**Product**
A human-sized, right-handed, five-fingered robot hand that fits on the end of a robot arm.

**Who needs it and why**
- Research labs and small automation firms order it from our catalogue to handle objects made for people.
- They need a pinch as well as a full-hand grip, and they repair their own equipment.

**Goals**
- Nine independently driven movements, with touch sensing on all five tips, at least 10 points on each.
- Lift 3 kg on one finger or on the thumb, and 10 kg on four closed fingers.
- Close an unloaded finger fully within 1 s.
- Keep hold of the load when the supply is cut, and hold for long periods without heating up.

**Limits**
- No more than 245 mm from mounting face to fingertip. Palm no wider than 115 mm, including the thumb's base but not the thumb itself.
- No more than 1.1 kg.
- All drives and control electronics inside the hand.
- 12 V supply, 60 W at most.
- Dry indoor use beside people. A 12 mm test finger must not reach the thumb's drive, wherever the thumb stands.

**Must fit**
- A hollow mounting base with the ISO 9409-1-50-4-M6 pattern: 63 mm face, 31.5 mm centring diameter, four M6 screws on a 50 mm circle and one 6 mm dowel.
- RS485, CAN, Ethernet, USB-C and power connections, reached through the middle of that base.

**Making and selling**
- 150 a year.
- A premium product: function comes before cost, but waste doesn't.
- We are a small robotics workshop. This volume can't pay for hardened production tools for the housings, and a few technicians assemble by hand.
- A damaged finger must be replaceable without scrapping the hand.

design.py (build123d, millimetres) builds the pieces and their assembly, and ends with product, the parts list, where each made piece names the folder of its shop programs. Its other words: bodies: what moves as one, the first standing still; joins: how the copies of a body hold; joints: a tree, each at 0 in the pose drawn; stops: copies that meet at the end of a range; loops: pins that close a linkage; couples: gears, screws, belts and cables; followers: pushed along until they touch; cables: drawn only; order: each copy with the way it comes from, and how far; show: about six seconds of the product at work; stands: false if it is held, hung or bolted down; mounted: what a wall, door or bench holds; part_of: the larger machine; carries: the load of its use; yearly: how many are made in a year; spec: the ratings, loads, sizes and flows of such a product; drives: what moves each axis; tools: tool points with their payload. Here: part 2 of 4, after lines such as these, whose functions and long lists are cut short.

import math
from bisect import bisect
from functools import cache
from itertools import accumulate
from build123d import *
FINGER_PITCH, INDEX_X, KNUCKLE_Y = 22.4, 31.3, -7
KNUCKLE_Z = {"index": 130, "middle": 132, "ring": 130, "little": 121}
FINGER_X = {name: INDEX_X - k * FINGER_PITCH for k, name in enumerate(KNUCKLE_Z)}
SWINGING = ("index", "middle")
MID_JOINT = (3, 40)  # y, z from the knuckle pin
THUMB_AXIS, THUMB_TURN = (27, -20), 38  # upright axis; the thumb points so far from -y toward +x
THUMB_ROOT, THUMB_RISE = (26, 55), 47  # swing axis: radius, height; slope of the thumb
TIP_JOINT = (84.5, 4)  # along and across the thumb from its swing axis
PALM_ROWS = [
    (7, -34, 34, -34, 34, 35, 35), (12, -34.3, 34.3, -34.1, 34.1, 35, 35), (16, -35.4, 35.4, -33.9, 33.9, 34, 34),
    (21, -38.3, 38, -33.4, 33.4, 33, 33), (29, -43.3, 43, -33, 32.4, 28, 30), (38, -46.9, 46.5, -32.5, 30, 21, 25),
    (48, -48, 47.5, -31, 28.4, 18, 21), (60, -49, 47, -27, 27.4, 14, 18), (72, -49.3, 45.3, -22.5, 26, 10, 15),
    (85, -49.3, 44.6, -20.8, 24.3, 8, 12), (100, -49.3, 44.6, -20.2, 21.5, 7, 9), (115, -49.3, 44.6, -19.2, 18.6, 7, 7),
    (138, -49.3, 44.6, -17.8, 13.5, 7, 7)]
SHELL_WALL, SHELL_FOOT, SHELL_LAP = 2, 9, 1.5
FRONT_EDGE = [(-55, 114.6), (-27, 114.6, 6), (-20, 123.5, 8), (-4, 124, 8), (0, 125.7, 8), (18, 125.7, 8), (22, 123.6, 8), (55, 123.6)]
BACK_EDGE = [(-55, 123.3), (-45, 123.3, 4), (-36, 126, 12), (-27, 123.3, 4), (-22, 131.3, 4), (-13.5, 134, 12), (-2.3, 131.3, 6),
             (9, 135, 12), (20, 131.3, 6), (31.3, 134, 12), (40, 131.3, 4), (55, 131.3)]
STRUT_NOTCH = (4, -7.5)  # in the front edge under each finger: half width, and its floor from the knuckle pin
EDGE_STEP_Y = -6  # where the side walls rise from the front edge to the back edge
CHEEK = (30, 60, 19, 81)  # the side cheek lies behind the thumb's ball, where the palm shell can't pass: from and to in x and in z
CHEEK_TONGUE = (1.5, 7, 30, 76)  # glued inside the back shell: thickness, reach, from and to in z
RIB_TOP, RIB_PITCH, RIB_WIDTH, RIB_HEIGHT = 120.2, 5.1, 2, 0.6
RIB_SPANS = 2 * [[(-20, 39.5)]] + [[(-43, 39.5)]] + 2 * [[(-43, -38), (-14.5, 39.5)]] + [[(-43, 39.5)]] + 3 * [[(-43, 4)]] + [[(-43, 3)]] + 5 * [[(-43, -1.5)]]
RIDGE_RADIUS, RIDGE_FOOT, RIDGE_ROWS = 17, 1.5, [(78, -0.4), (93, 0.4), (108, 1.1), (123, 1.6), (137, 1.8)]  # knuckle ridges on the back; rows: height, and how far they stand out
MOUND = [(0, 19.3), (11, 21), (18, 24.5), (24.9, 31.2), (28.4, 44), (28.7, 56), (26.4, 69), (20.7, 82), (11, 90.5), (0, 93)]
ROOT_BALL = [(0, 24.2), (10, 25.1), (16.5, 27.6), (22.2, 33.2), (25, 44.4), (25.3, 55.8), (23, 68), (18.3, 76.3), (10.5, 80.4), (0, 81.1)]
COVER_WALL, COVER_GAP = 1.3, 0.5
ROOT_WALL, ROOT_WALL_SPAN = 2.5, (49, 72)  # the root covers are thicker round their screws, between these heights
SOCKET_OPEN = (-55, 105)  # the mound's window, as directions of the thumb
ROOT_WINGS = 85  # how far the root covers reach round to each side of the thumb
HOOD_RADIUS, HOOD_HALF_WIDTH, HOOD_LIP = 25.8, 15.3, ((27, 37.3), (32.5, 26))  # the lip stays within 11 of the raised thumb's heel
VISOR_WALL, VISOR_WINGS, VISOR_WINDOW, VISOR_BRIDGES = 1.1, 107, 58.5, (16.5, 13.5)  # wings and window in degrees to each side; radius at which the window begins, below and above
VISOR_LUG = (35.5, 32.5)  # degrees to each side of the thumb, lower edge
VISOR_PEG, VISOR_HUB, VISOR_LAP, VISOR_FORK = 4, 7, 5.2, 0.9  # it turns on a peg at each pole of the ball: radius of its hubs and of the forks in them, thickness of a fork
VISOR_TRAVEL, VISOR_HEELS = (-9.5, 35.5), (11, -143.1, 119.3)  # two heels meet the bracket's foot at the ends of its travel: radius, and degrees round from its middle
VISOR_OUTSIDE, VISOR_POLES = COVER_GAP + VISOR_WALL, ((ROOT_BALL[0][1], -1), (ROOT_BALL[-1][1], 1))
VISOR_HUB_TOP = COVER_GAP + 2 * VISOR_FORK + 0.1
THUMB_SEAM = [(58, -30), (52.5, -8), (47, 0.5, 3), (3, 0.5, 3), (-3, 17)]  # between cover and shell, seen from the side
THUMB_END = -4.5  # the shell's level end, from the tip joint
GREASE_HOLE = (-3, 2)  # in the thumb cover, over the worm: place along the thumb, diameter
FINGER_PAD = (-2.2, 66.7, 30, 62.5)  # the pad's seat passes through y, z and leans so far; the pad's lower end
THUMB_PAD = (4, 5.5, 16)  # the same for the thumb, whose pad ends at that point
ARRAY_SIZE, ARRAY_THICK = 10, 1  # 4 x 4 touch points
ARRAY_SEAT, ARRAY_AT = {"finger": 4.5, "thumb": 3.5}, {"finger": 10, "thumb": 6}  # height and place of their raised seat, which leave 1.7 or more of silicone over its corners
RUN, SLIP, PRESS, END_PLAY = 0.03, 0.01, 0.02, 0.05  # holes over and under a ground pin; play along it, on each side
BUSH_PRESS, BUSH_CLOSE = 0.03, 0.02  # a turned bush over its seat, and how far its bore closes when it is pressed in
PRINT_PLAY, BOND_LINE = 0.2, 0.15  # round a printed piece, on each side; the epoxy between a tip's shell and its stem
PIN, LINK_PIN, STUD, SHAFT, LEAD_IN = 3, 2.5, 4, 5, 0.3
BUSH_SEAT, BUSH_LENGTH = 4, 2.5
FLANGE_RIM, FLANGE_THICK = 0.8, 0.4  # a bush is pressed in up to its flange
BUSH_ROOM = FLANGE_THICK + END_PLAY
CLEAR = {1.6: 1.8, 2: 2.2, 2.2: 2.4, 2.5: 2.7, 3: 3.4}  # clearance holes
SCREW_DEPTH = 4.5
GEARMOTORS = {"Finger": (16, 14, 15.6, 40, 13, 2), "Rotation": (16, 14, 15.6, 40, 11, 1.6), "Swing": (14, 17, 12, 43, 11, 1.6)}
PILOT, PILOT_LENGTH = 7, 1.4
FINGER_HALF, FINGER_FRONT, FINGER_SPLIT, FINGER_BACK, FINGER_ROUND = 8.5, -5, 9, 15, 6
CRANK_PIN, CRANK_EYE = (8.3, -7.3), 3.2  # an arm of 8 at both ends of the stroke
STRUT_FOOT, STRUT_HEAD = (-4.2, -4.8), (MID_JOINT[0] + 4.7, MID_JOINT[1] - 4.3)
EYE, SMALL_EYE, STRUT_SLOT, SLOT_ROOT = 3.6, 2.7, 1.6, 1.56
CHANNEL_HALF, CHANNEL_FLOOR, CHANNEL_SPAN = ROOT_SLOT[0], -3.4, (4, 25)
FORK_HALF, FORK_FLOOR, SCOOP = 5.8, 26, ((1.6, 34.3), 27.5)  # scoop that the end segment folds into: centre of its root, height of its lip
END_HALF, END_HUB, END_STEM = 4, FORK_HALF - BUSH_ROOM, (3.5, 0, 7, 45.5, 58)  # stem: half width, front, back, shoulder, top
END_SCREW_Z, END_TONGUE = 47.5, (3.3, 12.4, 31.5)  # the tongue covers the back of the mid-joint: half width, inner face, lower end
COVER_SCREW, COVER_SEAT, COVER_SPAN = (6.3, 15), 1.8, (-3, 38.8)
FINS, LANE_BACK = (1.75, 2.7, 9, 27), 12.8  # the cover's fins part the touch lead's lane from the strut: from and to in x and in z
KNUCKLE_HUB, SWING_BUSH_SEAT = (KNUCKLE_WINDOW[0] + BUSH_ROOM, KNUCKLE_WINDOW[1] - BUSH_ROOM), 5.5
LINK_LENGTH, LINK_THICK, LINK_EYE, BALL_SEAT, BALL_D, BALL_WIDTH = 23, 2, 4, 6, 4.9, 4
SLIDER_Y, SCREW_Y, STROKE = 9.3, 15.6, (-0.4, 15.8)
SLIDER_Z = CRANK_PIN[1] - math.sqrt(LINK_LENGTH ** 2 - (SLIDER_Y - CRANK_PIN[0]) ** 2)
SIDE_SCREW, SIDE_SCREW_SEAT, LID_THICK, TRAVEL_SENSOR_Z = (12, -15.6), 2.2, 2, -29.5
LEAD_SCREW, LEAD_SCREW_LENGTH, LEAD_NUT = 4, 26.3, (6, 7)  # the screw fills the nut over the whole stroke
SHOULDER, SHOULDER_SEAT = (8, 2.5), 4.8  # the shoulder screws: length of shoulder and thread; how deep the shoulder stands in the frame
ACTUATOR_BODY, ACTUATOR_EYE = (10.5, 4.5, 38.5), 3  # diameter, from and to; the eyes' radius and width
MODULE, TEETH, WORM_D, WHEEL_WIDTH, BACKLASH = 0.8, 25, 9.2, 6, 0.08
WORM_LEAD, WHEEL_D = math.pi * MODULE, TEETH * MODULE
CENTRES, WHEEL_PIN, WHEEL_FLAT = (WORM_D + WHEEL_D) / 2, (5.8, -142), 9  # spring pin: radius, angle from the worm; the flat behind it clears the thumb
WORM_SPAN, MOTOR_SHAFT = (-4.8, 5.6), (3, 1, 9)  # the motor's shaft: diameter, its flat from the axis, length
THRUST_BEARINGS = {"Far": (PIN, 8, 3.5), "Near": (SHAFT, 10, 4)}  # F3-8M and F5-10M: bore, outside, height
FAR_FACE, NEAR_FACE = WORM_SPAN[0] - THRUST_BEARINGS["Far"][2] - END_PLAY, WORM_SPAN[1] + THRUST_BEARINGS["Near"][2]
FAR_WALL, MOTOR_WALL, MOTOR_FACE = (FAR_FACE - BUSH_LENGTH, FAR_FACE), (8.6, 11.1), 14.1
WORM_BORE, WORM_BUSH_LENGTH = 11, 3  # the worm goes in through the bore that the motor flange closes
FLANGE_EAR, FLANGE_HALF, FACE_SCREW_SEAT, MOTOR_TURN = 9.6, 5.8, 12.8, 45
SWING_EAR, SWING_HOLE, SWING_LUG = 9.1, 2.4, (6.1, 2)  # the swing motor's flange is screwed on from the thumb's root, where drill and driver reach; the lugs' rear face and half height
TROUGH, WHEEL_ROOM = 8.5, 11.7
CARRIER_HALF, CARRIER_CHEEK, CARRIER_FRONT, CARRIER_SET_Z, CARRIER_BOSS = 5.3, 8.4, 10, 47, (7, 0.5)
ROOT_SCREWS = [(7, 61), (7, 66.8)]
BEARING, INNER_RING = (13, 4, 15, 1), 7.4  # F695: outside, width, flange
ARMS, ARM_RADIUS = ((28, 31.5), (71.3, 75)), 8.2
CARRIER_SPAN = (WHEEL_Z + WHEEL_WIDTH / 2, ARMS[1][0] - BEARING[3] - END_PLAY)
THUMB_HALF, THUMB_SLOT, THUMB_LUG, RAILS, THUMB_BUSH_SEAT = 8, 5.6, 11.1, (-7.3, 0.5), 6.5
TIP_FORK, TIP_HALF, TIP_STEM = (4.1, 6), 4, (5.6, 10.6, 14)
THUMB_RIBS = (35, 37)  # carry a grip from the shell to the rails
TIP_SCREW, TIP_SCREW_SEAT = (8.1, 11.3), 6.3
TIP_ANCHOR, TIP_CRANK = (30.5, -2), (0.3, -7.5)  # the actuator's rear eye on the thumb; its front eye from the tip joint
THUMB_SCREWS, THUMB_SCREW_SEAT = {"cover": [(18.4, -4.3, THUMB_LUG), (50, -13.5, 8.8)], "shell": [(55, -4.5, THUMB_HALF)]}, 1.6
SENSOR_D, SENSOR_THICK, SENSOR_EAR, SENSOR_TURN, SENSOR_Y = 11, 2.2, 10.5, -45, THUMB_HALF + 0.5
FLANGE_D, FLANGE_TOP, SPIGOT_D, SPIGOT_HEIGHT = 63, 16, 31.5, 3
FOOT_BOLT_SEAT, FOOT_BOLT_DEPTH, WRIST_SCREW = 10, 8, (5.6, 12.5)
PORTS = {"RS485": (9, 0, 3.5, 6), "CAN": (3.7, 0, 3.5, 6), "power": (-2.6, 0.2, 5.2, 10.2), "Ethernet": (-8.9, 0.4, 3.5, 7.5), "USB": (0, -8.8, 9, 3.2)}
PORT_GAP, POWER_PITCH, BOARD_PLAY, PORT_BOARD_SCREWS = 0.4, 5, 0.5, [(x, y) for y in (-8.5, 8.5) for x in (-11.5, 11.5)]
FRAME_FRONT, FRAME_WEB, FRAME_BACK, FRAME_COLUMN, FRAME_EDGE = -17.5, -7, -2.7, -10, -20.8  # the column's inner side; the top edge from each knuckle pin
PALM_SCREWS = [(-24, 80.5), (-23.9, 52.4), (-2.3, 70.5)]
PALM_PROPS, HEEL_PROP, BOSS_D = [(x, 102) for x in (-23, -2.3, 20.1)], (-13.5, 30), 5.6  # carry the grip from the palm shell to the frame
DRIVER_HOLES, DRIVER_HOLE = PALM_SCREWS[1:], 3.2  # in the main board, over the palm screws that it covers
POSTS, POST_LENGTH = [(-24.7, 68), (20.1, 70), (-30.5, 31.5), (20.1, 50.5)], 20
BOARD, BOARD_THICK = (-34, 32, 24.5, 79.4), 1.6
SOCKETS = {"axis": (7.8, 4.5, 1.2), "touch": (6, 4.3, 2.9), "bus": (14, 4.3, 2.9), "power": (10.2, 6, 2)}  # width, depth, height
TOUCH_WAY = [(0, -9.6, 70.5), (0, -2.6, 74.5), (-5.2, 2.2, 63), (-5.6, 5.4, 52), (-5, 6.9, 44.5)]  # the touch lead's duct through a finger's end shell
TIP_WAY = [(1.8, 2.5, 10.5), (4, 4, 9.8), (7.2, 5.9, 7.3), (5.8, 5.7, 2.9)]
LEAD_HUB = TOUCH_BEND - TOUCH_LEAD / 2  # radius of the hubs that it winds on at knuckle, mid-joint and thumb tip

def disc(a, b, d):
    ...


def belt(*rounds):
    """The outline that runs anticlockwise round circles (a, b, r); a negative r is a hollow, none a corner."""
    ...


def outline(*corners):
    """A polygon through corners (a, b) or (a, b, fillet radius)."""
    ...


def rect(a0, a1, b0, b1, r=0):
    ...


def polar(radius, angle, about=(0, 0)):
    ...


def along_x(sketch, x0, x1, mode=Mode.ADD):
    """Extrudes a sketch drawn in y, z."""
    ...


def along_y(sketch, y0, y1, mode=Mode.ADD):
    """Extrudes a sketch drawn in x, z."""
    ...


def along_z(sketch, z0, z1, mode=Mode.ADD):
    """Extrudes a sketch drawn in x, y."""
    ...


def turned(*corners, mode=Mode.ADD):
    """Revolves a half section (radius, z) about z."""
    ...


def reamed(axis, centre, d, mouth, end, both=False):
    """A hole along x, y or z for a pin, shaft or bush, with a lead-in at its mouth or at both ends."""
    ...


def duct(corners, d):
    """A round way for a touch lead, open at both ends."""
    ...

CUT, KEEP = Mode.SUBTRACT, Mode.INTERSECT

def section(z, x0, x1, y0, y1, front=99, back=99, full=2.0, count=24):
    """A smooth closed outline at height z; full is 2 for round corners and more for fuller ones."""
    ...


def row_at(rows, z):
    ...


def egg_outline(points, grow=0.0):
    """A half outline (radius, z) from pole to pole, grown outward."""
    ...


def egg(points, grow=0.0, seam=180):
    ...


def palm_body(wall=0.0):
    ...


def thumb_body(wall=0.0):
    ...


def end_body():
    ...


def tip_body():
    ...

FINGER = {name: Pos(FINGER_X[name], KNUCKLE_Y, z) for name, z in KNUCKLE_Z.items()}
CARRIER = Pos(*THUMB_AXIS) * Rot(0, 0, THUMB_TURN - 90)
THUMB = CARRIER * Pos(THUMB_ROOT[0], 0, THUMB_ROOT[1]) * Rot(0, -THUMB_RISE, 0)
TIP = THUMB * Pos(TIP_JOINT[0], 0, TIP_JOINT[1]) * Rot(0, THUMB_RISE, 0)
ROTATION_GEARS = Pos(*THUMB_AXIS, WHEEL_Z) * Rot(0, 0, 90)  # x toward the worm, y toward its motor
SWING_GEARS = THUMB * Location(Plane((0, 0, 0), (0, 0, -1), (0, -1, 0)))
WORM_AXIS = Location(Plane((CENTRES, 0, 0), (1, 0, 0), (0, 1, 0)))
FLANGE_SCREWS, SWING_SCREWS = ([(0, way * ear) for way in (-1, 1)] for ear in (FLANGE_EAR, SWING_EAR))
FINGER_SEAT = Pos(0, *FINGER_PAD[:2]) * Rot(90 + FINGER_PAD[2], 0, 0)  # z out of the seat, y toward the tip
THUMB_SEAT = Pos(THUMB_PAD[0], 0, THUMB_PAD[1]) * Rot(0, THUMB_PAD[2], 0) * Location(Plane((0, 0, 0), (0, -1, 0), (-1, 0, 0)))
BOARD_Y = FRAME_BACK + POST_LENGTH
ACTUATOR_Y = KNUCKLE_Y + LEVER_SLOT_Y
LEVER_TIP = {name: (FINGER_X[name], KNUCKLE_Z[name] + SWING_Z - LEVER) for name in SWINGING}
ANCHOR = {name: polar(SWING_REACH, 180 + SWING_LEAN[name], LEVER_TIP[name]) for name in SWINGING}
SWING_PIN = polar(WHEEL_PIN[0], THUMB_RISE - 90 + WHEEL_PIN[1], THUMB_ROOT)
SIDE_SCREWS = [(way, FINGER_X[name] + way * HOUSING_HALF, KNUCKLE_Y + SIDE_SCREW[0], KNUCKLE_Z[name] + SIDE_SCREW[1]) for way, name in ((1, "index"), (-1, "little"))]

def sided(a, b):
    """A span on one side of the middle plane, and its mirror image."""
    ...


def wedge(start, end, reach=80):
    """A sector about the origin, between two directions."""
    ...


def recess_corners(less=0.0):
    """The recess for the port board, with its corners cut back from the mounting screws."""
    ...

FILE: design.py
def make_finger_cover():
    (low, high), x, z = COVER_SPAN, *COVER_SCREW
    fin_in, fin_out, fin_low, fin_high = FINS
    with BuildPart() as cover:
        along_z(rect(-FINGER_HALF, FINGER_HALF, 0, FINGER_BACK, FINGER_ROUND), low, high)
        along_x(outline((FINGER_SPLIT + 0.05, high), (FINGER_SPLIT + 0.05, low + 2), (11.5, low), (FINGER_BACK + 1, low), (FINGER_BACK + 1, 22), (FINGER_BACK - 0.5, high)), -9, 9, KEEP)
        along_z(rect(-fin_in, fin_in, 0, FINGER_BACK - 1.5, 1), low, high, CUT)
        along_z(rect(-FORK_HALF, FORK_HALF, 0, LANE_BACK, 1), z + 4, high, CUT)
        along_y(rect(-END_TONGUE[0] - 0.3, END_TONGUE[0] + 0.3, END_TONGUE[2] - 0.4, 50, 1.3), 0, 20, CUT)
        for way in (-1, 1):
            along_x(outline((CHANNEL_FLOOR + 0.3, fin_low), (LANE_BACK + 0.2, fin_low), (LANE_BACK + 0.2, fin_high), (1, fin_high), (1, CHANNEL_SPAN[1] - 1), (CHANNEL_FLOOR + 0.3, CHANNEL_SPAN[1] - 1)),
                    *sorted((way * fin_in, way * fin_out)))
            along_y(rect(*sorted((way * fin_in, way * (CHANNEL_HALF - PRINT_PLAY))), fin_low - 2.5, fin_low + 2), FINGER_SPLIT - 2, LANE_BACK)  # locating tongue
            along_y(disc(way * x, z, CLEAR[1.6] + 0.1), 0, 20, CUT)
            along_y(disc(way * x, z, 3.5), FINGER_SPLIT + COVER_SEAT, 20, CUT)
    return cover.part


def end_link_outline():
    _, front, back, shoulder, top = END_STEM
    return belt((*MID_JOINT, LEAD_HUB), (*STRUT_HEAD, SMALL_EYE), (back + 2.1, shoulder - 1, -2.1), (back - 1, top - 1, 1), (front + 1, top - 1, 1), (front - 2.1, shoulder - 1, -2.1))


def make_end_link():
    half, _, _, shoulder, _ = END_STEM
    with BuildPart() as link:
        along_x(end_link_outline(), -END_HALF, END_HALF)
        along_x(disc(*MID_JOINT, 2 * LEAD_HUB), -END_HUB, END_HUB)  # the touch lead winds on this hub
        along_y(rect(-STRUT_SLOT, STRUT_SLOT, 20, MID_JOINT[1] + EYE, SLOT_ROOT), -9, 20, CUT)
        for span in sided(half, 20):
            along_y(rect(*span, shoulder, 70), -9, 20, CUT)
        reamed("x", MID_JOINT, BUSH_SEAT, END_HUB, -END_HUB, both=True)
        reamed("x", STRUT_HEAD, LINK_PIN - PRESS, END_HALF, -END_HALF)
        along_y(disc(0, END_SCREW_Z, 2), -9, 20, CUT)
    return link.part


def pad_room(kind):
    """All that lies in front of a pad's seat and above its lower end."""
    seat, low = (FINGER_SEAT, FINGER_PAD[3]) if kind == "finger" else (THUMB_SEAT, THUMB_PAD[1])
    return seat * Solid.make_box(40, 60, 30, Plane((-20, -20, 0))) & Solid.make_box(80, 80, 60, Plane((-40, -40, low)))


def array_seat(kind, grow=0.0):
    """The raised seat of a touch array, in the pad's frame."""
    half, at = ARRAY_SIZE / 2 + 0.2 + grow, ARRAY_AT[kind]
    return Solid.extrude(rect(-half, half, at - half, at + half, 1.5), (0, 0, ARRAY_SEAT[kind] + (ARRAY_THICK if grow else 0)))


def make_end_shell():
    half, front, back, shoulder, top = END_STEM
    (y, z), (tongue, inner, end) = MID_JOINT, END_TONGUE
    with BuildPart() as flap:
        along_y(rect(-tongue, tongue, end, z + 3, 1), inner, FINGER_BACK)
        along_x(outline((inner, end), (FINGER_BACK - 0.4, end), (FINGER_BACK - 0.6, z - 2), (FINGER_BACK - 1.4, z + 3), (inner, z + 3)), -9, 9, KEEP)
    with BuildPart() as shell:
        add(end_body())
        add(pad_room("finger"), mode=CUT)
        add(FINGER_SEAT * array_seat("finger"))
        # The chin clears the first segment when the finger closes; the cheeks clear its ears until 5 degrees past straight.
        along_x(outline((-12, 30), (20, 30), (20, z + 0.5), (y, z + 0.5), (y, z - 2), (y - 5, z - 2), (-12, z + 9)), -10, 10, CUT)
        along_y(outline((-10, 30), (10, 30), (10, z + 1.5), (FORK_HALF - 0.2, z + 0.6), (0, z - 2.2, 8), (0.2 - FORK_HALF, z + 0.6), (-10, z + 1.5)), -12, 20, CUT)
        along_x(belt((y, z, EYE + 0.4), (FINGER_SPLIT + 1, z - 1.5)), -10, 10, CUT)
        along_y(rect(-FORK_HALF, FORK_HALF, 30, shoulder + PRINT_PLAY), y - LEAD_HUB - 0.3, back + 2.2, CUT)
        add(flap.part)
        along_y(rect(-half - PRINT_PLAY, half + PRINT_PLAY, 30, top + PRINT_PLAY), front - BOND_LINE, back + 0.05, CUT)
        along_y(disc(0, END_SCREW_Z, CLEAR[2] + 0.1), back, 20, CUT)
        along_y(disc(0, END_SCREW_Z, 4.3), back + 2.8, 20, CUT)
        add(duct(TOUCH_WAY, 2), mode=CUT)
    return shell.part


def pad(kind, outer, seat):
    with BuildPart() as cover:
        add(seat.inverse() * (outer & pad_room(kind)))
        add(array_seat(kind, 0.02), mode=CUT)
    return cover.part


def make_finger_pad():
    return pad("finger", end_body(), FINGER_SEAT)


# ---------------------------------------------------------------- turned pieces
# Seat, pin and length under the flange.
BUSHES = {"joint": (BUSH_SEAT, PIN, BUSH_LENGTH - FLANGE_THICK), "swing": (SWING_BUSH_SEAT, STUD, 3.2), "thumb": (THUMB_BUSH_SEAT, SHAFT, THUMB_HALF - CARRIER_HALF - END_PLAY),
          "worm": (PILOT + SLIP, SHAFT, WORM_BUSH_LENGTH)}


def bush_section(kind):
    """A bush along z from 0, with a lead-in at its upper end and a chamfered flange below. The worm's bush has none, and is pressed in flush."""
    seat, pin, length = BUSHES[kind]
    outside, bore, rim = (seat + BUSH_PRESS) / 2, (pin + RUN + BUSH_CLOSE) / 2, seat / 2 + FLANGE_RIM
    foot = [(bore, 0)] if kind == "worm" else [(bore, -FLANGE_THICK), (rim - 0.2, -FLANGE_THICK), (rim, 0.2 - FLANGE_THICK), (rim, 0)]
    return [*foot, (outside, 0), (outside, length - 0.2), (outside - 0.1, length), (bore, length)]


def sleeve(kind):
    with BuildPart() as bush:
        turned(*bush_section(kind))
    return bush.part


def make_joint_bush():
    return sleeve("joint")


def make_swing_bush():
    return sleeve("swing")


def make_thumb_bush():
    return sleeve("thumb")


def make_worm_bush():
    return sleeve("worm")


SHAFT_FLAT = SHAFT / 2 - 0.5
CLIP_GROOVE = (3.2, ARMS[0][1] + BEARING[3] - BEARING[1] - 0.7, 0.7)  # diameter, foot, width; the shaft is pushed in until the clip meets the lower bearing
ROTATION_SHAFT = (CLIP_GROOVE[1] - 1.3, ARMS[1][1] + SENSOR_THICK + 0.3, [(CARRIER_SET_Z - 3, CARRIER_SET_Z + 3), (ARMS[1][1] - 0.3, 90)])  # from, to, flats
SWING_SHAFT = (-THUMB_HALF - FLANGE_THICK, SENSOR_Y + SENSOR_THICK + 0.3, [(SENSOR_Y - 0.1, 20)])  # pressed in flush with the far bush


def shaft_section(z0, z1):
    return [(0, z0), (SHAFT / 2 - 0.3, z0), (SHAFT / 2, z0 + 0.3), (SHAFT / 2, z1 - 0.3), (SHAFT / 2 - 0.3, z1), (0, z1)]


def shaft(z0, z1, flats, groove=None):
    with BuildPart() as rod:
        turned(*shaft_section(z0, z1))
        if groove:
            d, foot, width = groove
            turned((d / 2, foot), (SHAFT, foot), (SHAFT, foot + width), (d / 2, foot + width), mode=CUT)
        for span in flats:
            along_z(rect(SHAFT_FLAT, 5, -5, 5), *span, CUT)
    return rod.part


def make_rotation_shaft():
    return shaft(*ROTATION_SHAFT, CLIP_GROOVE)


def make_swing_shaft():
    return shaft(*SWING_SHAFT)


# ---------------------------------------------------------------- thumb
def carrier_outline():
    (low, high), (r, z) = CARRIER_SPAN, THUMB_ROOT
    top = high - CARRIER_BOSS[1]
    return belt((-4.5, low), (9, low), (9, 41), (10.1, z - 8.1, -3.1), (r, z, CARRIER_CHEEK), (13.1, z + 8.1, -3.1), (CARRIER_FRONT, top), (-4.5, top))


def make_thumb_carrier():
    low, high = CARRIER_SPAN
    with BuildPart() as carrier:
        along_y(carrier_outline(), -CARRIER_HALF, CARRIER_HALF)
        along_z(disc(0, 0, CARRIER_BOSS[0]), high - CARRIER_BOSS[1], high)  # bears on the upper bearing's inner ring
        along_z(rect(THUMB_ROOT[0] - WHEEL_FLAT - 1, 50, -WHEEL_WIDTH / 2 - END_PLAY, WHEEL_WIDTH / 2 + END_PLAY), low, high, CUT)
        reamed("z", (0, 0), SHAFT + SLIP, low, high)
        reamed("z", (WHEEL_PIN[0], 0), LINK_PIN, low, low + 5.5)
        for centre, d in ((THUMB_ROOT, SHAFT - PRESS), (SWING_PIN, LINK_PIN)):
            reamed("y", centre, d, CARRIER_HALF, -CARRIER_HALF)
        for centre in ROOT_SCREWS:
            along_y(disc(*centre, 1.6), -CARRIER_HALF, CARRIER_HALF, CUT)
        along_y(disc(0, CARRIER_SET_Z, 3), -CARRIER_HALF, 0, CUT)
    return carrier.part


def thumb_frame_outline():
    """The thumb's frame from the side: hub, worm box, rails with an ear for the cover, and the tip's eye."""
    (low, high), ear, keel = RAILS, THUMB_SCREWS["cover"][1][:2], -CENTRES - WORM_BORE / 2 - 1.4
    return belt((0, 0, 6), (FAR_WALL[0], -8), (FAR_WALL[0], -CENTRES - 3.2), (MOTOR_WALL[0] - 5, -CENTRES - 3.2), (MOTOR_WALL[0], keel), (MOTOR_WALL[1], keel),
                (MOTOR_WALL[1], low), (ear[0] - 4.6, low - 2.1, -2.1), (*ear, 2.3), (ear[0] + 4.6, low - 2.1, -2.1), (73.7, low + LEAD_HUB, LEAD_HUB), (*TIP_JOINT, LEAD_HUB), (73.5, high + 4, -4),
                (12, high + 4, -4))


def thumb_frame_plan():
    wide, narrow = THUMB_HALF, TIP_FORK[1]
    return outline((-12, -wide), (68, -wide), (73.5, -narrow, 4), (92, -narrow), (92, narrow), (73.5, narrow, 4), (68, wide), (-12, wide))


def make_thumb_frame():
    low, (s, n), worm, sensor_screw = RAILS[0], TIP_ANCHOR, -CENTRES, polar(SENSOR_EAR, SENSOR_TURN)
    with BuildPart() as frame:
        along_y(thumb_frame_outline(), -THUMB_HALF, THUMB_HALF)
        along_z(thumb_frame_plan(), -30, 20, KEEP)
        along_y(rect(SWING_LUG[0], MOTOR_WALL[1], worm - SWING_LUG[1], worm + SWING_LUG[1]), -THUMB_LUG, THUMB_LUG)  # lugs for the swing flange
        for span in sided(SWING_EAR - 2, THUMB_HALF):  # room for their screws' heads
            along_y(rect(-20, SWING_LUG[0], -30, worm + SWING_LUG[1] + 2.1, 2.1), *span, CUT)
        for *centre, face in THUMB_SCREWS["cover"]:
            along_y(disc(*centre, 4.6), -face, face)
        along_y(disc(*sensor_screw, 3.6), THUMB_HALF, SENSOR_Y)
        for way in (-1, 1):
            along_x(outline((way * 9, -11.5), (way * 9, -21), (way * 2, -21)), -12, -2, CUT)
        for span in sided(THUMB_SLOT + 1, THUMB_HALF):  # the keel's corners clear the cover
            along_y(rect(0, MOTOR_WALL[1], -30, worm - WORM_BORE / 2), *span, CUT)
        along_z(rect(FAR_WALL[1], MOTOR_WALL[0], -THUMB_SLOT, THUMB_SLOT, 1.6), -30, 20, CUT)
        along_z(rect(-20, 0, -THUMB_SLOT, THUMB_SLOT), -9.9, 20, CUT)
        along_z(rect(0, WHEEL_ROOM, -THUMB_SLOT, THUMB_SLOT, 1.6), -7.6, 20, CUT)
        along_z(rect(MOTOR_WALL[1], 74, -6.2, 6.2, 0), -30, low, CUT)
        # Room for the tip's actuator: its rear eye, its body and its rod.
        along_z(rect(s - 4.5, s + 9, -STRUT_SLOT, STRUT_SLOT, SLOT_ROOT), n - 3.5, 20, CUT)
        along_z(rect(s + 4, 69.8, -THUMB_SLOT, THUMB_SLOT, 1.6), -30, 20, CUT)
        along_z(rect(60, 100, -TIP_FORK[0], TIP_FORK[0]), -5.2, 20, CUT)
        along_z(rect(74, 100, -TIP_FORK[0], TIP_FORK[0], 1.6), -30, 20, CUT)
        reamed("x", (0, worm), WORM_BORE + SLIP, MOTOR_WALL[1], WORM_SPAN[1])
        reamed("x", (0, worm), BUSH_SEAT, *FAR_WALL)
        for _, y in SWING_SCREWS:
            along_x(disc(y, worm, SWING_HOLE), SWING_LUG[0], MOTOR_WALL[1], CUT)
        reamed("y", (0, 0), THUMB_BUSH_SEAT, THUMB_HALF, -THUMB_HALF, both=True)
        reamed("y", TIP_ANCHOR, LINK_PIN - PRESS, THUMB_HALF, -THUMB_HALF)
        reamed("y", TIP_JOINT, PIN - PRESS, TIP_FORK[1], -TIP_FORK[1])
        for *centre, face in sum(THUMB_SCREWS.values(), []):
            for span in sided(face - SCREW_DEPTH, face):
                along_y(disc(*centre, 1.6), *span, CUT)
        along_y(disc(*sensor_screw, 1.6), SENSOR_Y - SCREW_DEPTH, SENSOR_Y, CUT)
    return frame.part


def make_tip_link():
    (front, back, top), hub = TIP_STEM, TIP_FORK[0] - BUSH_ROOM
    with BuildPart() as link:
        along_y(belt((0, 0, 3.4), (*TIP_CRANK, SMALL_EYE), (back - 2, 2, 2), (back - 1, top - 1, 1), (front + 1, top - 1, 1), (front - 1.6, 5.4, -1.6)), -TIP_HALF, TIP_HALF)
        along_x(rect(-STRUT_SLOT, STRUT_SLOT, -20, 2.6, SLOT_ROOT), -9, 20, CUT)
        for span in sided(hub, TIP_HALF):
            along_y(disc(0, 0, 7.4), *span, CUT)
        reamed("y", (0, 0), BUSH_SEAT, hub, -hub, both=True)
        reamed("y", TIP_CRANK, LINK_PIN - PRESS, TIP_HALF, -TIP_HALF)
        along_y(disc(*TIP_SCREW, 2), -TIP_HALF, TIP_HALF, CUT)
    return link.part


def make_tip_shell():
    front, back, top = (v + way * BOND_LINE for v, way in zip(TIP_STEM, (-1, 1, 1)))
    with BuildPart() as shell:
        add(tip_body())
        add(pad_room("thumb"), mode=CUT)
        add(THUMB_SEAT * array_seat("thumb"))
        along_y(rect(-9, 7.6, -9, LEAD_HUB + 0.3), -TIP_FORK[1] - 0.3, TIP_FORK[1] + 0.3, CUT)  # room for the frame's eyes, and for the lead behind them
        along_y(outline((4, -9), (back, -9), (back, top), (front, top), (front, 5.2), (4, 4)), -TIP_HALF - BOND_LINE, TIP_HALF + 0.05, CUT)
        along_y(disc(*TIP_SCREW, CLEAR[2] + 0.1), 0, 20, CUT)
        along_y(disc(*TIP_SCREW, 4.3), TIP_SCREW_SEAT, 20, CUT)
        add(duct(TIP_WAY, 2), mode=CUT)
    return shell.part


def make_thumb_pad():
    return pad("thumb", tip_body(), THUMB_SEAT)


def thumb_skin(kind, gap):
    """The thumb's wall on one side of its seam, with the bosses for that side's screws."""
    seam = [(p[0] + gap, p[1] + gap, *p[2:]) for p in THUMB_SEAM]
    with BuildPart() as room:
        add(thumb_body(COVER_WALL))
        for *centre, face in THUMB_SCREWS[kind]:
            for span in sided(face + 0.05, 20):
                along_y(disc(*centre, 5.4), *span, CUT)
        if kind == "shell":
            for span in sided(THUMB_SLOT + PRINT_PLAY, 20):
                along_y(rect(*THUMB_RIBS, 0, 20), *span, CUT)
    with BuildPart() as skin:
        add(thumb_body())
        add(room.part, mode=CUT)
        along_y(outline(*seam, (-30, 17), (-30, -30)), -20, 20, KEEP if kind == "cover" else CUT)
        along_y(outline((0, 0), polar(40, 46), (-40, 40), polar(40, 212)), -THUMB_SLOT - 0.1, THUMB_SLOT + 0.1, CUT)  # slot for the carrier
        for *centre, face in THUMB_SCREWS[kind]:
            along_y(disc(*centre, CLEAR[1.6] + 0.1), -20, 20, CUT)
            for span in sided(face + THUMB_SCREW_SEAT, 20):
                along_y(disc(*centre, 3.5), *span, CUT)
        if kind == "cover":
            along_z(disc(GREASE_HOLE[0], 0, GREASE_HOLE[1]), -30, -CENTRES, CUT)
    return skin.part


def make_thumb_cover():
    return thumb_skin("cover", -0.15)


def make_thumb_shell():
    with BuildPart() as shell:
        add(thumb_skin("shell", 0.15))
        add(THUMB.inverse() * TIP * Solid.make_box(60, 60, 40, Plane((-30, -30, THUMB_END))), mode=CUT)
    return shell.part


def hood(grow=0.0):
    """The room that the thumb's root sweeps about its swing axis."""
    r, half = HOOD_RADIUS + grow, HOOD_HALF_WIDTH + grow
    flank = [(6 + (r - 6) * math.cos(a) ** 0.83, half * math.sin(a) ** 0.83, 0) for a in (k * math.pi / 12 for k in range(1, 6))]
    points = [(6, -half, 0), *((x, -y, 0) for x, y, _ in flank[::-1]), (r, 0, 0), *flank, (6, half, 0)]
    corners = [points[-1], (0, half, 0), (0, -half, 0), points[0]]
    half_section = Face(Wire([Edge.make_spline(points, [(1, 0, 0), (-1, 0, 0)]), *(Edge.make_line(p, q) for p, q in zip(corners, corners[1:]))]))
    return Pos(THUMB_ROOT[0], 0, THUMB_ROOT[1]) * Solid.revolve(half_section, 360, Axis.Y)


def root_cover(way):
    """Half of the ball round the thumb's root, with the hood that overlaps the thumb."""
    (r0, z0), (r1, z1) = HOOD_LIP
    with BuildPart() as lugs:
        add(egg(ROOT_BALL, VISOR_OUTSIDE))
        along_z(wedge(-VISOR_LUG[0], VISOR_LUG[0]), VISOR_LUG[1], z0 - 0.5, KEEP)
    with BuildPart() as lip:
        add(hood(COVER_WALL))
        along_y(outline((r0, z0), (r1, z1), (r1, 10), (-10, 10), (-10, z0)), -30, 30, KEEP)
        add(lugs.part)
    with BuildPart() as room:
        add(egg(ROOT_BALL, -COVER_WALL))
        along_z(rect(-30, 30, -30, 30), *ROOT_WALL_SPAN, CUT)
        add(egg(ROOT_BALL, -ROOT_WALL))
        pillar = sorted((way * (CARRIER_HALF + 0.03), way * 30))
        along_y(belt(*((*centre, 2.8) for centre in ROOT_SCREWS)), *pillar, CUT)
        along_y(rect(ROOT_SCREWS[0][0] - 1.2, ROOT_SCREWS[0][0] + 1.2, ROOT_WALL_SPAN[0] + 1, ROOT_SCREWS[0][1]), *pillar, CUT)  # a rib that stands on the carrier
    with BuildPart() as opening:
        add(hood())
        along_z(rect(14, 60, -HOOD_HALF_WIDTH + 1, HOOD_HALF_WIDTH - 1, 12), THUMB_ROOT[1] + 12, 95)
        along_z(rect(-20, 11, -30, 30), 10, 95, CUT)
    with BuildPart() as cover:
        add([egg(ROOT_BALL), lip.part])
        add(room.part, mode=CUT)
        add(opening.part, mode=CUT)
        half = outline((0, way * 0.15), (60, way * 0.15), (60, way * 60), polar(60, way * ROOT_WINGS))
        along_z(half + disc(0, 0, 2 * VISOR_PEG) if way < 0 else half - disc(0, 0, 2 * VISOR_PEG + 0.6), 10, 95, KEEP)
        for pole, out in VISOR_POLES * (way < 0):  # the inner cover carries both pegs
            along_z(disc(0, 0, VISOR_PEG), *sorted((pole - out * 0.5, pole + out * VISOR_HUB_TOP)))
        for centre in ROOT_SCREWS:
            along_y(disc(*centre, CLEAR[1.6] + 0.1), -30, 30, CUT)
            along_y(disc(*centre, 3.5), *sorted((way * (CARRIER_HALF + 2), way * 30)), CUT)
    return cover.part


def make_inner_root_cover():
    return root_cover(-1)


def make_outer_root_cover():
    return root_cover(1)


def visor(way):
    """Half of the visor. At each pole its fork lies on the other half's, and the two close round the peg."""
    heel, *heel_ends = VISOR_HEELS
    with BuildPart() as reach:
        along_z(wedge(-VISOR_WINGS, VISOR_WINGS), 10, 95)
        along_z(wedge(*heel_ends) & disc(0, 0, 2 * heel), 10, THUMB_ROOT[1])
        for bridge, span in zip(VISOR_BRIDGES, ((10, THUMB_ROOT[1]), (THUMB_ROOT[1], 95))):
            opening = (wedge(-VISOR_WINDOW, VISOR_WINDOW) - disc(0, 0, 2 * bridge)).face()
            along_z(opening.fillet_2d(5, opening.vertices().sort_by_distance((0, 0, 0))[:2]), *span, CUT)
        along_z(rect(-90, 90, *sorted((way * 0.05, way * 90))), 10, 95, KEEP)
    with BuildPart() as half:
        add(egg(ROOT_BALL, VISOR_OUTSIDE))
        along_z(disc(0, 0, 2 * VISOR_HUB), *(pole + out * VISOR_HUB_TOP for pole, out in VISOR_POLES))
        add(egg(ROOT_BALL, COVER_GAP), mode=CUT)
        add(reach.part, mode=KEEP)
        for pole, out in VISOR_POLES:
            near, far = (VISOR_HUB_TOP - VISOR_FORK, VISOR_HUB_TOP) if way > 0 else (COVER_GAP, COVER_GAP + VISOR_FORK)
            for span in ((-3, near), (far, 5)):
                along_z(disc(0, 0, 2 * (VISOR_LAP + PRINT_PLAY)), *sorted(pole + out * rise for rise in span), CUT)
            along_z(disc(0, 0, 2 * VISOR_LAP), *sorted((pole + out * near, pole + out * far)))
        along_z(belt(*((0, y, (VISOR_PEG + COVER_GAP) / 2) for y in (0, -way * VISOR_HUB))), 10, 95, CUT)
    return half.part


def make_inner_visor():
    return visor(-1)


def make_outer_visor():
    return visor(1)


# ---------------------------------------------------------------- shells
def socket_outline(grow=0.0):
    """Half of the room in which the visor turns."""
    gap = COVER_GAP + grow
    return Plane.XZ * (egg_outline(ROOT_BALL, VISOR_OUTSIDE + gap) + rect(0, VISOR_HUB + gap, *(pole + out * (VISOR_HUB_TOP + gap) for pole, out in VISOR_POLES))).face()


def thumb_socket(grow=0.0):
    return Pos(*THUMB_AXIS) * Rot(0, 0, -50) * Solid.revolve(socket_outline(grow), 360, Axis.Z)

@cache
def palm_skin():
    """The palm's wall all round, with the thumb's mound and socket."""
    with BuildPart() as mound:
        add(egg(MOUND, seam=SOCKET_OPEN[0] - 60))
        along_z(wedge(SOCKET_OPEN[0] - 90, SOCKET_OPEN[1] - 90), 0, 100, CUT)
    with BuildPart() as skin:
        add([palm_body(), Pos(*THUMB_AXIS) * mound.part])
        add(palm_body(SHELL_WALL), mode=CUT)
        add(thumb_socket(), mode=CUT)
        along_z(rect(-60, 60, -60, 60), 0, SHELL_FOOT, CUT)
        along_y(outline(*FRONT_EDGE, (55, 150), (-55, 150)), -40, EDGE_STEP_Y, CUT)
        along_y(outline(*BACK_EDGE, (55, 150), (-55, 150)), -40, 40, CUT)
        for name, x in FINGER_X.items():
            along_y(rect(x - STRUT_NOTCH[0], x + STRUT_NOTCH[0], KNUCKLE_Z[name] + STRUT_NOTCH[1], 150, 1), -40, EDGE_STEP_Y, CUT)
        along_y(outline((INDEX_X, 120), (41.3, 120), (44.3, 137), (INDEX_X, 137)), -11, 7, CUT)  # room for the index finger's swing
    return skin.part


def lap(grow):
    """The inner half of the wall, where the palm shell reaches under the back shell."""
    return palm_body(SHELL_WALL / 2 - grow) & Solid.make_box(120, SHELL_LAP + grow + 1, 150, Plane((-60, -1, 0)))


def girth(z, grow):
    """The palm's outline at a height, grown outward."""
    _, x0, x1, y0, y1, front, back = row_at(PALM_ROWS, z)
    return section(z, x0 - grow, x1 + grow, y0 - grow, y1 + grow, front + grow, back + grow, count=72)


def make_palm_shell():
    with BuildPart() as behind:
        along_y(rect(-60, 60, 0, 150), 0, 50)
        add(lap(-0.1), mode=CUT)
    with BuildPart() as shell:
        add(palm_skin())
        add(behind.part, mode=CUT)
        along_y(rect(*CHEEK), THUMB_AXIS[1], 10, CUT)
        extrude(Pos(*THUMB_AXIS) * socket_outline(0.1), 30, dir=(0, 1, 0), mode=CUT)  # it passes over the visor as it goes on
        for k, spans in enumerate(RIB_SPANS):
            z = RIB_TOP - k * RIB_PITCH
            band = Solid.make_loft([girth(z + rise * RIB_WIDTH, grow) for rise, grow in ((-0.6, -0.3), (0, RIB_HEIGHT), (0.6, -0.3))], ruled=True)
            band -= Solid.make_loft([girth(z + rise * RIB_WIDTH, -1) for rise in (-0.7, 0.7)], ruled=True)
            add([band & Solid.make_box(x1 - x0, 30, 4, Plane((x0, -40, z - 2))) for x0, x1 in spans])
        for x, z in (*PALM_SCREWS, *PALM_PROPS, HEEL_PROP):
            along_y(disc(x, z, BOSS_D), row_at(PALM_ROWS, z + 3)[3] + 0.6, FRAME_FRONT if (x, z) == HEEL_PROP else FRAME_WEB)
        for x, z in PALM_SCREWS:
            along_y(disc(x, z, 1.7), FRAME_WEB - 7, FRAME_WEB, CUT)
    return shell.part


def make_side_cheek():
    thick, reach, low, high = CHEEK_TONGUE
    with BuildPart() as tongue:
        for (front, back), shift in (((-3, 0), 0.5), ((0, reach), -END_PLAY)):
            add(Pos(shift, 0, 0) * palm_body(SHELL_WALL) & Solid.make_box(30, back - front, high - low, Plane((30, front, low))))
        add(Pos(-thick, 0, 0) * palm_body(SHELL_WALL), mode=CUT)
        add(thumb_socket(0.1), mode=CUT)
    with BuildPart() as cheek:
        add(palm_skin())
        along_y(rect(*(edge + way * PRINT_PLAY for edge, way in zip(CHEEK, (1, -1, 1, -1)))), THUMB_AXIS[1] + PRINT_PLAY, 0, KEEP)
        add(tongue.part)
    return max(cheek.solids(), key=lambda solid: solid.volume)


def ridge_section(x, z, rise):
    """A knuckle ridge cut across; its foot lies inside the back wall."""
    back, sag = row_at(PALM_ROWS, z)[4], rise + RIDGE_FOOT
    left, right = ((x + way * math.sqrt(sag * (2 * RIDGE_RADIUS - sag)), back - RIDGE_FOOT, z) for way in (-1, 1))
    return Wire([Edge.make_three_point_arc(left, (x, back + rise, z), right), Edge.make_line(right, left)])


def make_back_shell():
    with BuildPart() as ridges:
        add([Solid.make_loft([ridge_section(x, *row) for row in RIDGE_ROWS]) for x in FINGER_X.values()])
        along_y(outline(*BACK_EDGE, (55, 150), (-55, 150)), -40, 40, CUT)
    with BuildPart() as shell:
        add(palm_skin())
        along_y(rect(-60, 60, 0, 150), -60, 0, CUT)
        add(lap(0.1) - Solid.make_box(30, 9, CHEEK_TONGUE[3] - CHEEK_TONGUE[2], Plane((30, -3, CHEEK_TONGUE[2]))), mode=CUT)  # the wall stays whole behind the cheek
        add(ridges.part)
        for way, x, y, z in SIDE_SCREWS:
            along_x(disc(y, z, 6), *sorted((x + way * 0.03, x + way * 4)))
            along_x(disc(y, z, CLEAR[2] + 0.1), *sorted((x, x + way * 9)), CUT)
            along_x(disc(y, z, 4.2), *sorted((x + way * SIDE_SCREW_SEAT, x + way * 9)), CUT)
        for span in sided(30, 32.9):
            along_x(disc(*WRIST_SCREW, 5.8), *span)
        along_z(disc(0, 0, FLANGE_D + 0.06), 0, FLANGE_TOP, CUT)
        for span in sided(20, 40):
            along_x(disc(*WRIST_SCREW, CLEAR[2] + 0.1), *span, CUT)
        for span in sided(FLANGE_D / 2 + 1.3, 40):
            along_x(disc(*WRIST_SCREW, 4.2), *span, CUT)
    return shell.part


# ---------------------------------------------------------------- boards
def main_board_corners():
    """In the board's frame: x is the hand's -x, y its z."""
    x0, x1, z0, z1 = BOARD
    return [(-x, z) for x, z in ((x0 + 6, z0), (x1 - 6, z0), (x1, z0 + 4), (x1, z1), (x0, z1), (x0, z0 + 6))]


def make_main_board():
    with BuildPart() as board:
        along_z(outline(*main_board_corners()), 0, BOARD_THICK)
        with Locations(*((-x, z) for x, z in POSTS)):
            Hole(CLEAR[2] / 2)
        with Locations(*((-x, z) for x, z in DRIVER_HOLES)):
            Hole(DRIVER_HOLE / 2)
    return board.part


def make_port_board():
    with BuildPart() as board:
        along_z(outline(*recess_corners(BOARD_PLAY)), 0, BOARD_THICK)
        with Locations(*PORT_BOARD_SCREWS):
            Hole(CLEAR[2] / 2)
        with Locations(PORTS["power"][:2]), GridLocations(0, POWER_PITCH, 1, 2):
            Hole(1.35)
    return board.part


# ---------------------------------------------------------------- bought parts
def make_screw(kind, d, length):
    """ISO 4762 cap screws and ISO 7045 pan heads; a tapping screw has the pan head."""
    across, high = {"cap": {1.6: (3, 1.6), 2: (3.8, 2), 2.5: (4.5, 2.5), 3: (5.5, 3)}, "pan": {1.6: (3.2, 1.3), 2: (4, 1.6), 2.2: (4.2, 1.8)}}[kind][d]
    point = 1.7 if d == 2.2 else 0.12 * d
    with BuildPart() as screw:
        turned((0, -length), (max(d / 2 - point, 0.2), -length), (d / 2, point - length), (d / 2, 0), (across / 2, 0), (across / 2, high, 0.2 if kind == "cap" else high / 2), (0, high))
        if kind == "cap":
            along_z(outline(*(polar(0.45 * d, 60 * k) for k in range(6))), high / 2, high, CUT)
        else:
            for a, b in ((0.5 * d, 0.11 * d), (0.11 * d, 0.5 * d)):
                along_z(rect(-a, a, -b, b), high / 2, high, CUT)
    return screw.part


def make_set_screw(d, length):
    with BuildPart() as screw:
        turned((0, -length), (0.38 * d, -length), (d / 2, 0.12 * d - length), (d / 2, 0), (0, 0))
        along_z(outline(*(polar(0.27 * d, 60 * k) for k in range(6))), -0.4 * length, 0, CUT)
    return screw.part


def make_shoulder_screw():
    seat, tip = -SHOULDER[0], -sum(SHOULDER)
    with BuildPart() as screw:
        turned((0, tip), (1, tip), (1, seat), (LINK_PIN / 2, seat), (LINK_PIN / 2, 0), (2.25, 0), (2.25, 1.5, 0.2), (0, 1.5))
        along_z(outline(*(polar(0.9, 60 * k) for k in range(6))), 0.5, 1.5, CUT)
    return screw.part


def make_pin(d, length):
    with BuildPart() as pin:
        turned((0, 0), (0.4 * d, 0), (d / 2, 0.1 * d), (d / 2, length - 0.1 * d), (0.4 * d, length), (0, length))
    return pin.part


def make_ring(outside, bore, length):
    with BuildPart() as ring:
        along_z(disc(0, 0, outside), 0, length)
        if bore:
            Hole(bore / 2)
    return ring.part


def make_clip():
    with BuildPart() as clip:
        add(make_ring(7, 3.2, 0.6))
        along_z(rect(0, 4, -1.35, 1.35), 0, 1, CUT)
    return clip.part


def make_post():
    with BuildPart() as post:
        along_z(outline(*(polar(2.3, 60 * k) for k in range(6))), 0, POST_LENGTH)
        along_z(disc(0, 0, 2), -3, 0)
        along_z(disc(0, 0, 2), POST_LENGTH - 6, POST_LENGTH, CUT)
    return post.part


def make_bearing_outer():
    outside, width, flange, lip = BEARING
    bore = INNER_RING / 2 + 0.1
    with BuildPart() as ring:
        turned((bore, 0), (flange / 2, 0), (flange / 2, lip), (outside / 2, lip), (outside / 2, width - 0.3), (outside / 2 - 0.3, width), (bore, width))
    return ring.part


def make_thrust_ring(end, turns):
    """The turning washer with the balls, or the standing washer; the worm's shoulder is at z = 0."""
    bore, outside, height = THRUST_BEARINGS[end]
    with BuildPart() as ring:
        along_z(disc(0, 0, outside - 0.2 * turns), *((0, height - 1.2) if turns else (height - 1.2, height)))
        Hole(bore / 2 + (SLIP if turns else 0.1))
    return ring.part


def make_spring_pin():
    with BuildPart() as pin:
        add(make_pin(LINK_PIN, 10))
        Hole(LINK_PIN / 2 - 0.5)
        along_z(rect(0, LINK_PIN, -0.15, 0.15), 0, 10, CUT)
    return pin.part


def make_ball_ring():
    with BuildPart() as ring:
        along_z(disc(0, 0, BALL_SEAT), -LINK_THICK / 2, LINK_THICK / 2)
        Sphere(BALL_D / 2 + 0.02, mode=CUT)
    return ring.part


def make_ball():
    with BuildPart() as ball:
        Sphere(BALL_D / 2)
        along_z(disc(0, 0, 9), -BALL_WIDTH / 2, BALL_WIDTH / 2, KEEP)
        Hole(LINK_PIN / 2)
    return ball.part


def gearmotor_screws(kind):
    """A gearmotor's tapped holes, on its face."""
    return [(0, way * GEARMOTORS[kind][4] / 2) for way in (-1, 1)]


def make_gearmotor(kind):
    """Gearhead, motor and terminal cap behind the face at z = 0."""
    head, head_length, can, length, _, screw = GEARMOTORS[kind]
    bore = (LEAD_SCREW if kind == "Finger" else MOTOR_SHAFT[0]) / 2 + 0.015
    with BuildPart() as motor:
        turned((0, -length), (can / 2 - 1, -length), (can / 2, 1.5 - length), (can / 2, -head_length), (head / 2, -head_length), (head / 2, 0), (PILOT / 2 - SLIP, 0), (PILOT / 2 - SLIP, PILOT_LENGTH),
               (bore, PILOT_LENGTH), (bore, -3.05), (0, -3.05))
        for centre in gearmotor_screws(kind):
            along_z(disc(*centre, screw), -SCREW_DEPTH, 0, CUT)
    return motor.part


def make_lead_screw():
    with BuildPart() as screw:
        turned((0, -3), (LEAD_SCREW / 2, -3), (LEAD_SCREW / 2, LEAD_SCREW_LENGTH - 0.5), (LEAD_SCREW / 2 - 0.5, LEAD_SCREW_LENGTH), (0, LEAD_SCREW_LENGTH))
    return screw.part


def make_lead_nut():
    outside, length = LEAD_NUT[0] / 2, LEAD_NUT[1]
    with BuildPart() as nut:
        turned((LEAD_SCREW / 2, 0), (outside, 0), (outside, length - LEAD_IN), (outside - LEAD_IN, length), (LEAD_SCREW / 2, length))
    return nut.part


def make_motor_shaft():
    d, flat, length = MOTOR_SHAFT
    with BuildPart() as rod:
        turned((0, -3), (d / 2, -3), (d / 2, length - LEAD_IN), (d / 2 - LEAD_IN, length), (0, length))
        along_z(rect(flat, d, -d, d), PILOT_LENGTH, length, CUT)
    return rod.part


WORM_TIP, HOB_TIP, WORM_ROOT, FLANK = WORM_D / 2 + MODULE, WORM_D / 2 + 1.2 * MODULE, WORM_D / 2 - 1.2 * MODULE, math.tan(math.radians(20))


def worm_groove(radius):
    """Half the width of the worm's groove."""
    return WORM_LEAD / 4 + (radius - WORM_D / 2) * FLANK


def make_worm():
    """Single start, right hand; a groove faces -x at z = 0. It runs on journals of its own, and its D-bore takes the motor's shaft."""
    (low, high), (d, flat, length), far, near = WORM_SPAN, MOTOR_SHAFT, FAR_WALL[0], NEAR_FACE + WORM_BUSH_LENGTH
    groove = Plane.XZ * outline(*((r, way * worm_groove(r)) for r, way in ((WORM_ROOT, -1), (WORM_TIP + 0.1, -1), (WORM_TIP + 0.1, 1), (WORM_ROOT, 1))))
    turn = Solid.sweep(groove, Edge.make_helix(WORM_LEAD, WORM_LEAD, WORM_D / 2), is_frenet=True)
    with BuildPart() as worm:
        turned((0, far), (PIN / 2 - LEAD_IN, far), (PIN / 2, far + LEAD_IN), (PIN / 2, low), (WORM_TIP, low), (WORM_TIP, high), (SHAFT / 2, high),
               (SHAFT / 2, near - LEAD_IN), (SHAFT / 2 - LEAD_IN, near), (d / 2 + LEAD_IN, near), (flat, near - 0.8), (0, near - 0.8))
        for k in range(-3, 3):
            add(Pos(0, 0, (k - 0.1) * WORM_LEAD) * Rot(0, 0, 144) * turn, mode=CUT)
        along_z(disc(0, 0, d + RUN) - rect(flat + RUN / 2, d, -d, d), MOTOR_FACE - length - 0.5, near, CUT)
    return worm.part


def wheel_flank(r, z, way):
    """Degrees from a tooth's middle to its flank, at a radius and height: as far as the worm's thread lets it reach while both turn."""
    def reach(angle):
        inward, along = polar(r, angle)
        radius, lift = math.hypot(CENTRES - inward, z), WORM_LEAD * math.atan2(z, CENTRES - inward) / math.tau
        room = worm_groove(radius) + 3 * max(radius - HOB_TIP, 0) - BACKLASH / 2
        return way * angle + math.degrees((room + way * (lift - along)) / (WHEEL_D / 2))

    return way * min(reach(angle) for angle in range(-40, 41))


def wheel_gap(z):
    """The gap after the first tooth, cut across at a height."""
    root, pitch = CENTRES - math.sqrt(HOB_TIP ** 2 - z * z), 360 / TEETH
    radii = [root + (WHEEL_D / 2 + 1.6 * MODULE - root) * k / 5 for k in range(6)]
    below, above = ([(*polar(r, start + way * min(max(way * wheel_flank(r, z, way), -2), pitch / 2)), z) for r in radii] for way, start in ((1, 0), (-1, pitch)))
    return Wire([Edge.make_spline(below), Edge.make_line(below[-1], above[-1]), Edge.make_spline(above[::-1]), Edge.make_line(above[0], below[0])])


def make_worm_wheel():
    """Throated, so that the worm bears along a line across each tooth; the first tooth lies on +x. Its lower face is relieved between hub and rim."""
    half, outside, hub = WHEEL_WIDTH / 2, WHEEL_D / 2 + 1.5 * MODULE, CARRIER_BOSS[0] / 2
    gap = Solid.make_loft([wheel_gap((half + 0.1) * k / 3) for k in range(-3, 4)])
    with BuildPart() as wheel:
        turned((0, -half), (outside, -half), (outside, half), (0, half))
        revolve(Plane.XZ * disc(CENTRES, 0, WORM_D - 2 * MODULE), Axis.Z, mode=CUT)
        add([Rot(0, 0, 360 * k / TEETH) * gap for k in range(TEETH)], mode=CUT)
        along_z(Rot(0, 0, WHEEL_PIN[1]) * rect(WHEEL_FLAT, 20, -20, 20), -half, half, CUT)
        turned((hub, -half), (ARM_RADIUS, -half), (ARM_RADIUS, 0.3 - half), (hub, 0.3 - half), mode=CUT)
        reamed("z", (0, 0), SHAFT + RUN, half, -half, both=True)
        along_z(disc(*polar(*WHEEL_PIN), LINK_PIN), -half, half, CUT)
    return wheel.part


def make_touch_array():
    """A pressure-sensitive sheet between four row and four column electrodes, on a flexible circuit with its read-out chip."""
    with BuildPart() as array:
        along_z(rect(-ARRAY_SIZE / 2, ARRAY_SIZE / 2, -ARRAY_SIZE / 2, ARRAY_SIZE / 2, 1.5), 0, ARRAY_THICK)
    return array.part


def make_actuator_case():
    """Along x from its rear eye."""
    d, start, end = ACTUATOR_BODY
    with BuildPart() as case:
        along_x(disc(0, 0, d), start, end)
        along_z(belt((0, 0, ACTUATOR_EYE), (start + 1, -ACTUATOR_EYE), (start + 1, ACTUATOR_EYE)), -ACTUATOR_EYE / 2, ACTUATOR_EYE / 2)
        along_x(disc(0, 0, 4.06), 14, end, CUT)
        Hole((LINK_PIN + RUN) / 2)
    return case.part


def make_actuator_rod():
    """Along -x from its eye."""
    with BuildPart() as rod:
        along_x(disc(0, 0, 4), -33.5, -8.5)
        along_z(belt((0, 0, ACTUATOR_EYE), (-9, 1.2), (-9, -1.2)), -ACTUATOR_EYE / 2, ACTUATOR_EYE / 2)
        Hole((LINK_PIN + RUN) / 2)
    return rod.part


def make_angle_sensor():
    with BuildPart() as sensor:
        along_z(disc(0, 0, SENSOR_D), 0, SENSOR_THICK)
        along_z(belt((SENSOR_EAR, 0, 2), (4, 2), (4, -2)), 0, 1)
        Hole(4)
        with Locations((SENSOR_EAR, 0)):
            Hole(CLEAR[1.6] / 2)
    return sensor.part


def make_sensor_rotor():
    with BuildPart() as rotor:
        along_z(disc(0, 0, 7.94), 0, SENSOR_THICK)
        along_z((disc(0, 0, SHAFT + 0.02) - rect(SHAFT_FLAT + 0.01, 5, -5, 5)), 0, SENSOR_THICK, CUT)
    return rotor.part


def make_travel_sensor():
    with BuildPart() as sensor:
        along_z(rect(-2.4, 2.4, -10.5, 10.5, 0.5), 0, 1.6)
    return sensor.part


def make_socket(kind):
    """A board socket whose leads leave along +x."""
    width, depth, height = SOCKETS[kind]
    with BuildPart() as socket:
        along_z(rect(-depth / 2, depth / 2, -width / 2, width / 2), 0, height)
        add(make_plug(kind, 0), mode=CUT)
    return socket.part


def make_plug(kind, tight=PRESS):
    width, depth, height = SOCKETS[kind]
    front, top = (depth / 2 - 0.6, height + 1) if kind == "axis" else (depth / 2 + 1, height - 0.4)  # an axis plug goes in from above
    with BuildPart() as plug:
        along_z(rect(0.8 - depth / 2, front, 0.8 - (width + tight) / 2, (width + tight) / 2 - 0.8), 0.4, top)
    return plug.part


def make_port(name):
    """A socket in the spigot's face, standing on the board at z = 0."""
    _, _, w, h = PORTS[name]
    height, poles = {"RS485": (4.5, 3), "CAN": (4.5, 3), "Ethernet": (4.5, 4), "power": (6.8, 2), "USB": (6.8, 0)}[name]

    def shape(less):
        a, b = w / 2 - less, h / 2 - less
        back, front = {"power": (0.3, a - 0.1), "USB": (b - 0.1, b - 0.1)}.get(name, (0.3, 0.3))
        return outline((-a, -b, back), (a, -b, back), (a, b, front), (-a, b, front))

    with BuildPart() as port:
        along_z(shape(0), -height, 0)
        along_z(shape(0.45), -height, -1.2, CUT)
        pitch, pin = (POWER_PITCH, 2) if name == "power" else (1.5, 0.5)
        for k in range(poles):
            along_z(disc(0, (k - (poles - 1) / 2) * pitch, pin), 0.8 - height, -1)
        if name == "USB":
            along_z(rect(-3.3, 3.3, -0.35, 0.35), 1 - height, -1)
    return port.part


# ---------------------------------------------------------------- assembly
PLUS_X, MINUS_X, PLUS_Y, MINUS_Y, UP, DOWN = (1, 0, 0), (-1, 0, 0), (0, 1, 0), (0, -1, 0), (0, 0, 1), (0, 0, -1)
FINGERS = list(FINGER.values())
LINK = Location(Plane((0, SLIDER_Y, SLIDER_Z), (0, CRANK_PIN[0] - SLIDER_Y, CRANK_PIN[1] - SLIDER_Z), PLUS_X))
WORMS = [ROTATION_GEARS * WORM_AXIS, SWING_GEARS * WORM_AXIS]
MOTOR_SHAFTS = [worm * Pos(0, 0, MOTOR_FACE) * Rot(180, 0, 0) for worm in WORMS]
THUMB_MOTORS = [spot * Rot(0, 0, MOTOR_TURN) for spot in MOTOR_SHAFTS]
SENSORS = [Pos(*THUMB_AXIS, ARMS[1][1]) * Rot(0, 0, 90), THUMB * Pos(0, SENSOR_Y, 0) * Rot(-90, 0, 0) * Rot(0, 0, -SENSOR_TURN)]
SHAFTS = [CARRIER * Rot(0, 0, -90), THUMB * Rot(-90, 0, 0)]
MAIN_BOARD = Location(Plane((0, BOARD_Y, 0), MINUS_X, PLUS_Y))


def place(point, axis):
    """At a point, with z along an axis."""
    return Location(Plane(point, PLUS_Y if axis[0] else PLUS_X, axis))


def across(y, z, length):
    """A pin along x, centred on a finger."""
    return place((-length / 2, y, z), PLUS_X)


def through(x, z, length):
    """A pin along y, centred on the thumb."""
    return place((x, -length / 2, z), PLUS_Y)


def point(frame, *local):
    return [round(v, 4) for v in (frame * Pos(*local)).position]


def way(frame, *local):
    return [round(v, 6) for v in (frame * Pos(*local)).position - frame.position]


def on_board(x, z, leads):
    return MAIN_BOARD * Pos(-x, z, BOARD_THICK) * Rot(0, 0, 180 - leads)


# Each actuator's rear eye, front eye and pin axis: index swing, middle swing, thumb tip.
EYES = [(Vector(ANCHOR[n][0], ACTUATOR_Y, ANCHOR[n][1]), Vector(LEVER_TIP[n][0], ACTUATOR_Y, LEVER_TIP[n][1]), MINUS_Y) for n in SWINGING]
EYES.append((Vector(point(THUMB, TIP_ANCHOR[0], 0, TIP_ANCHOR[1])), Vector(point(TIP, TIP_CRANK[0], 0, TIP_CRANK[1])), way(THUMB, *MINUS_Y)))
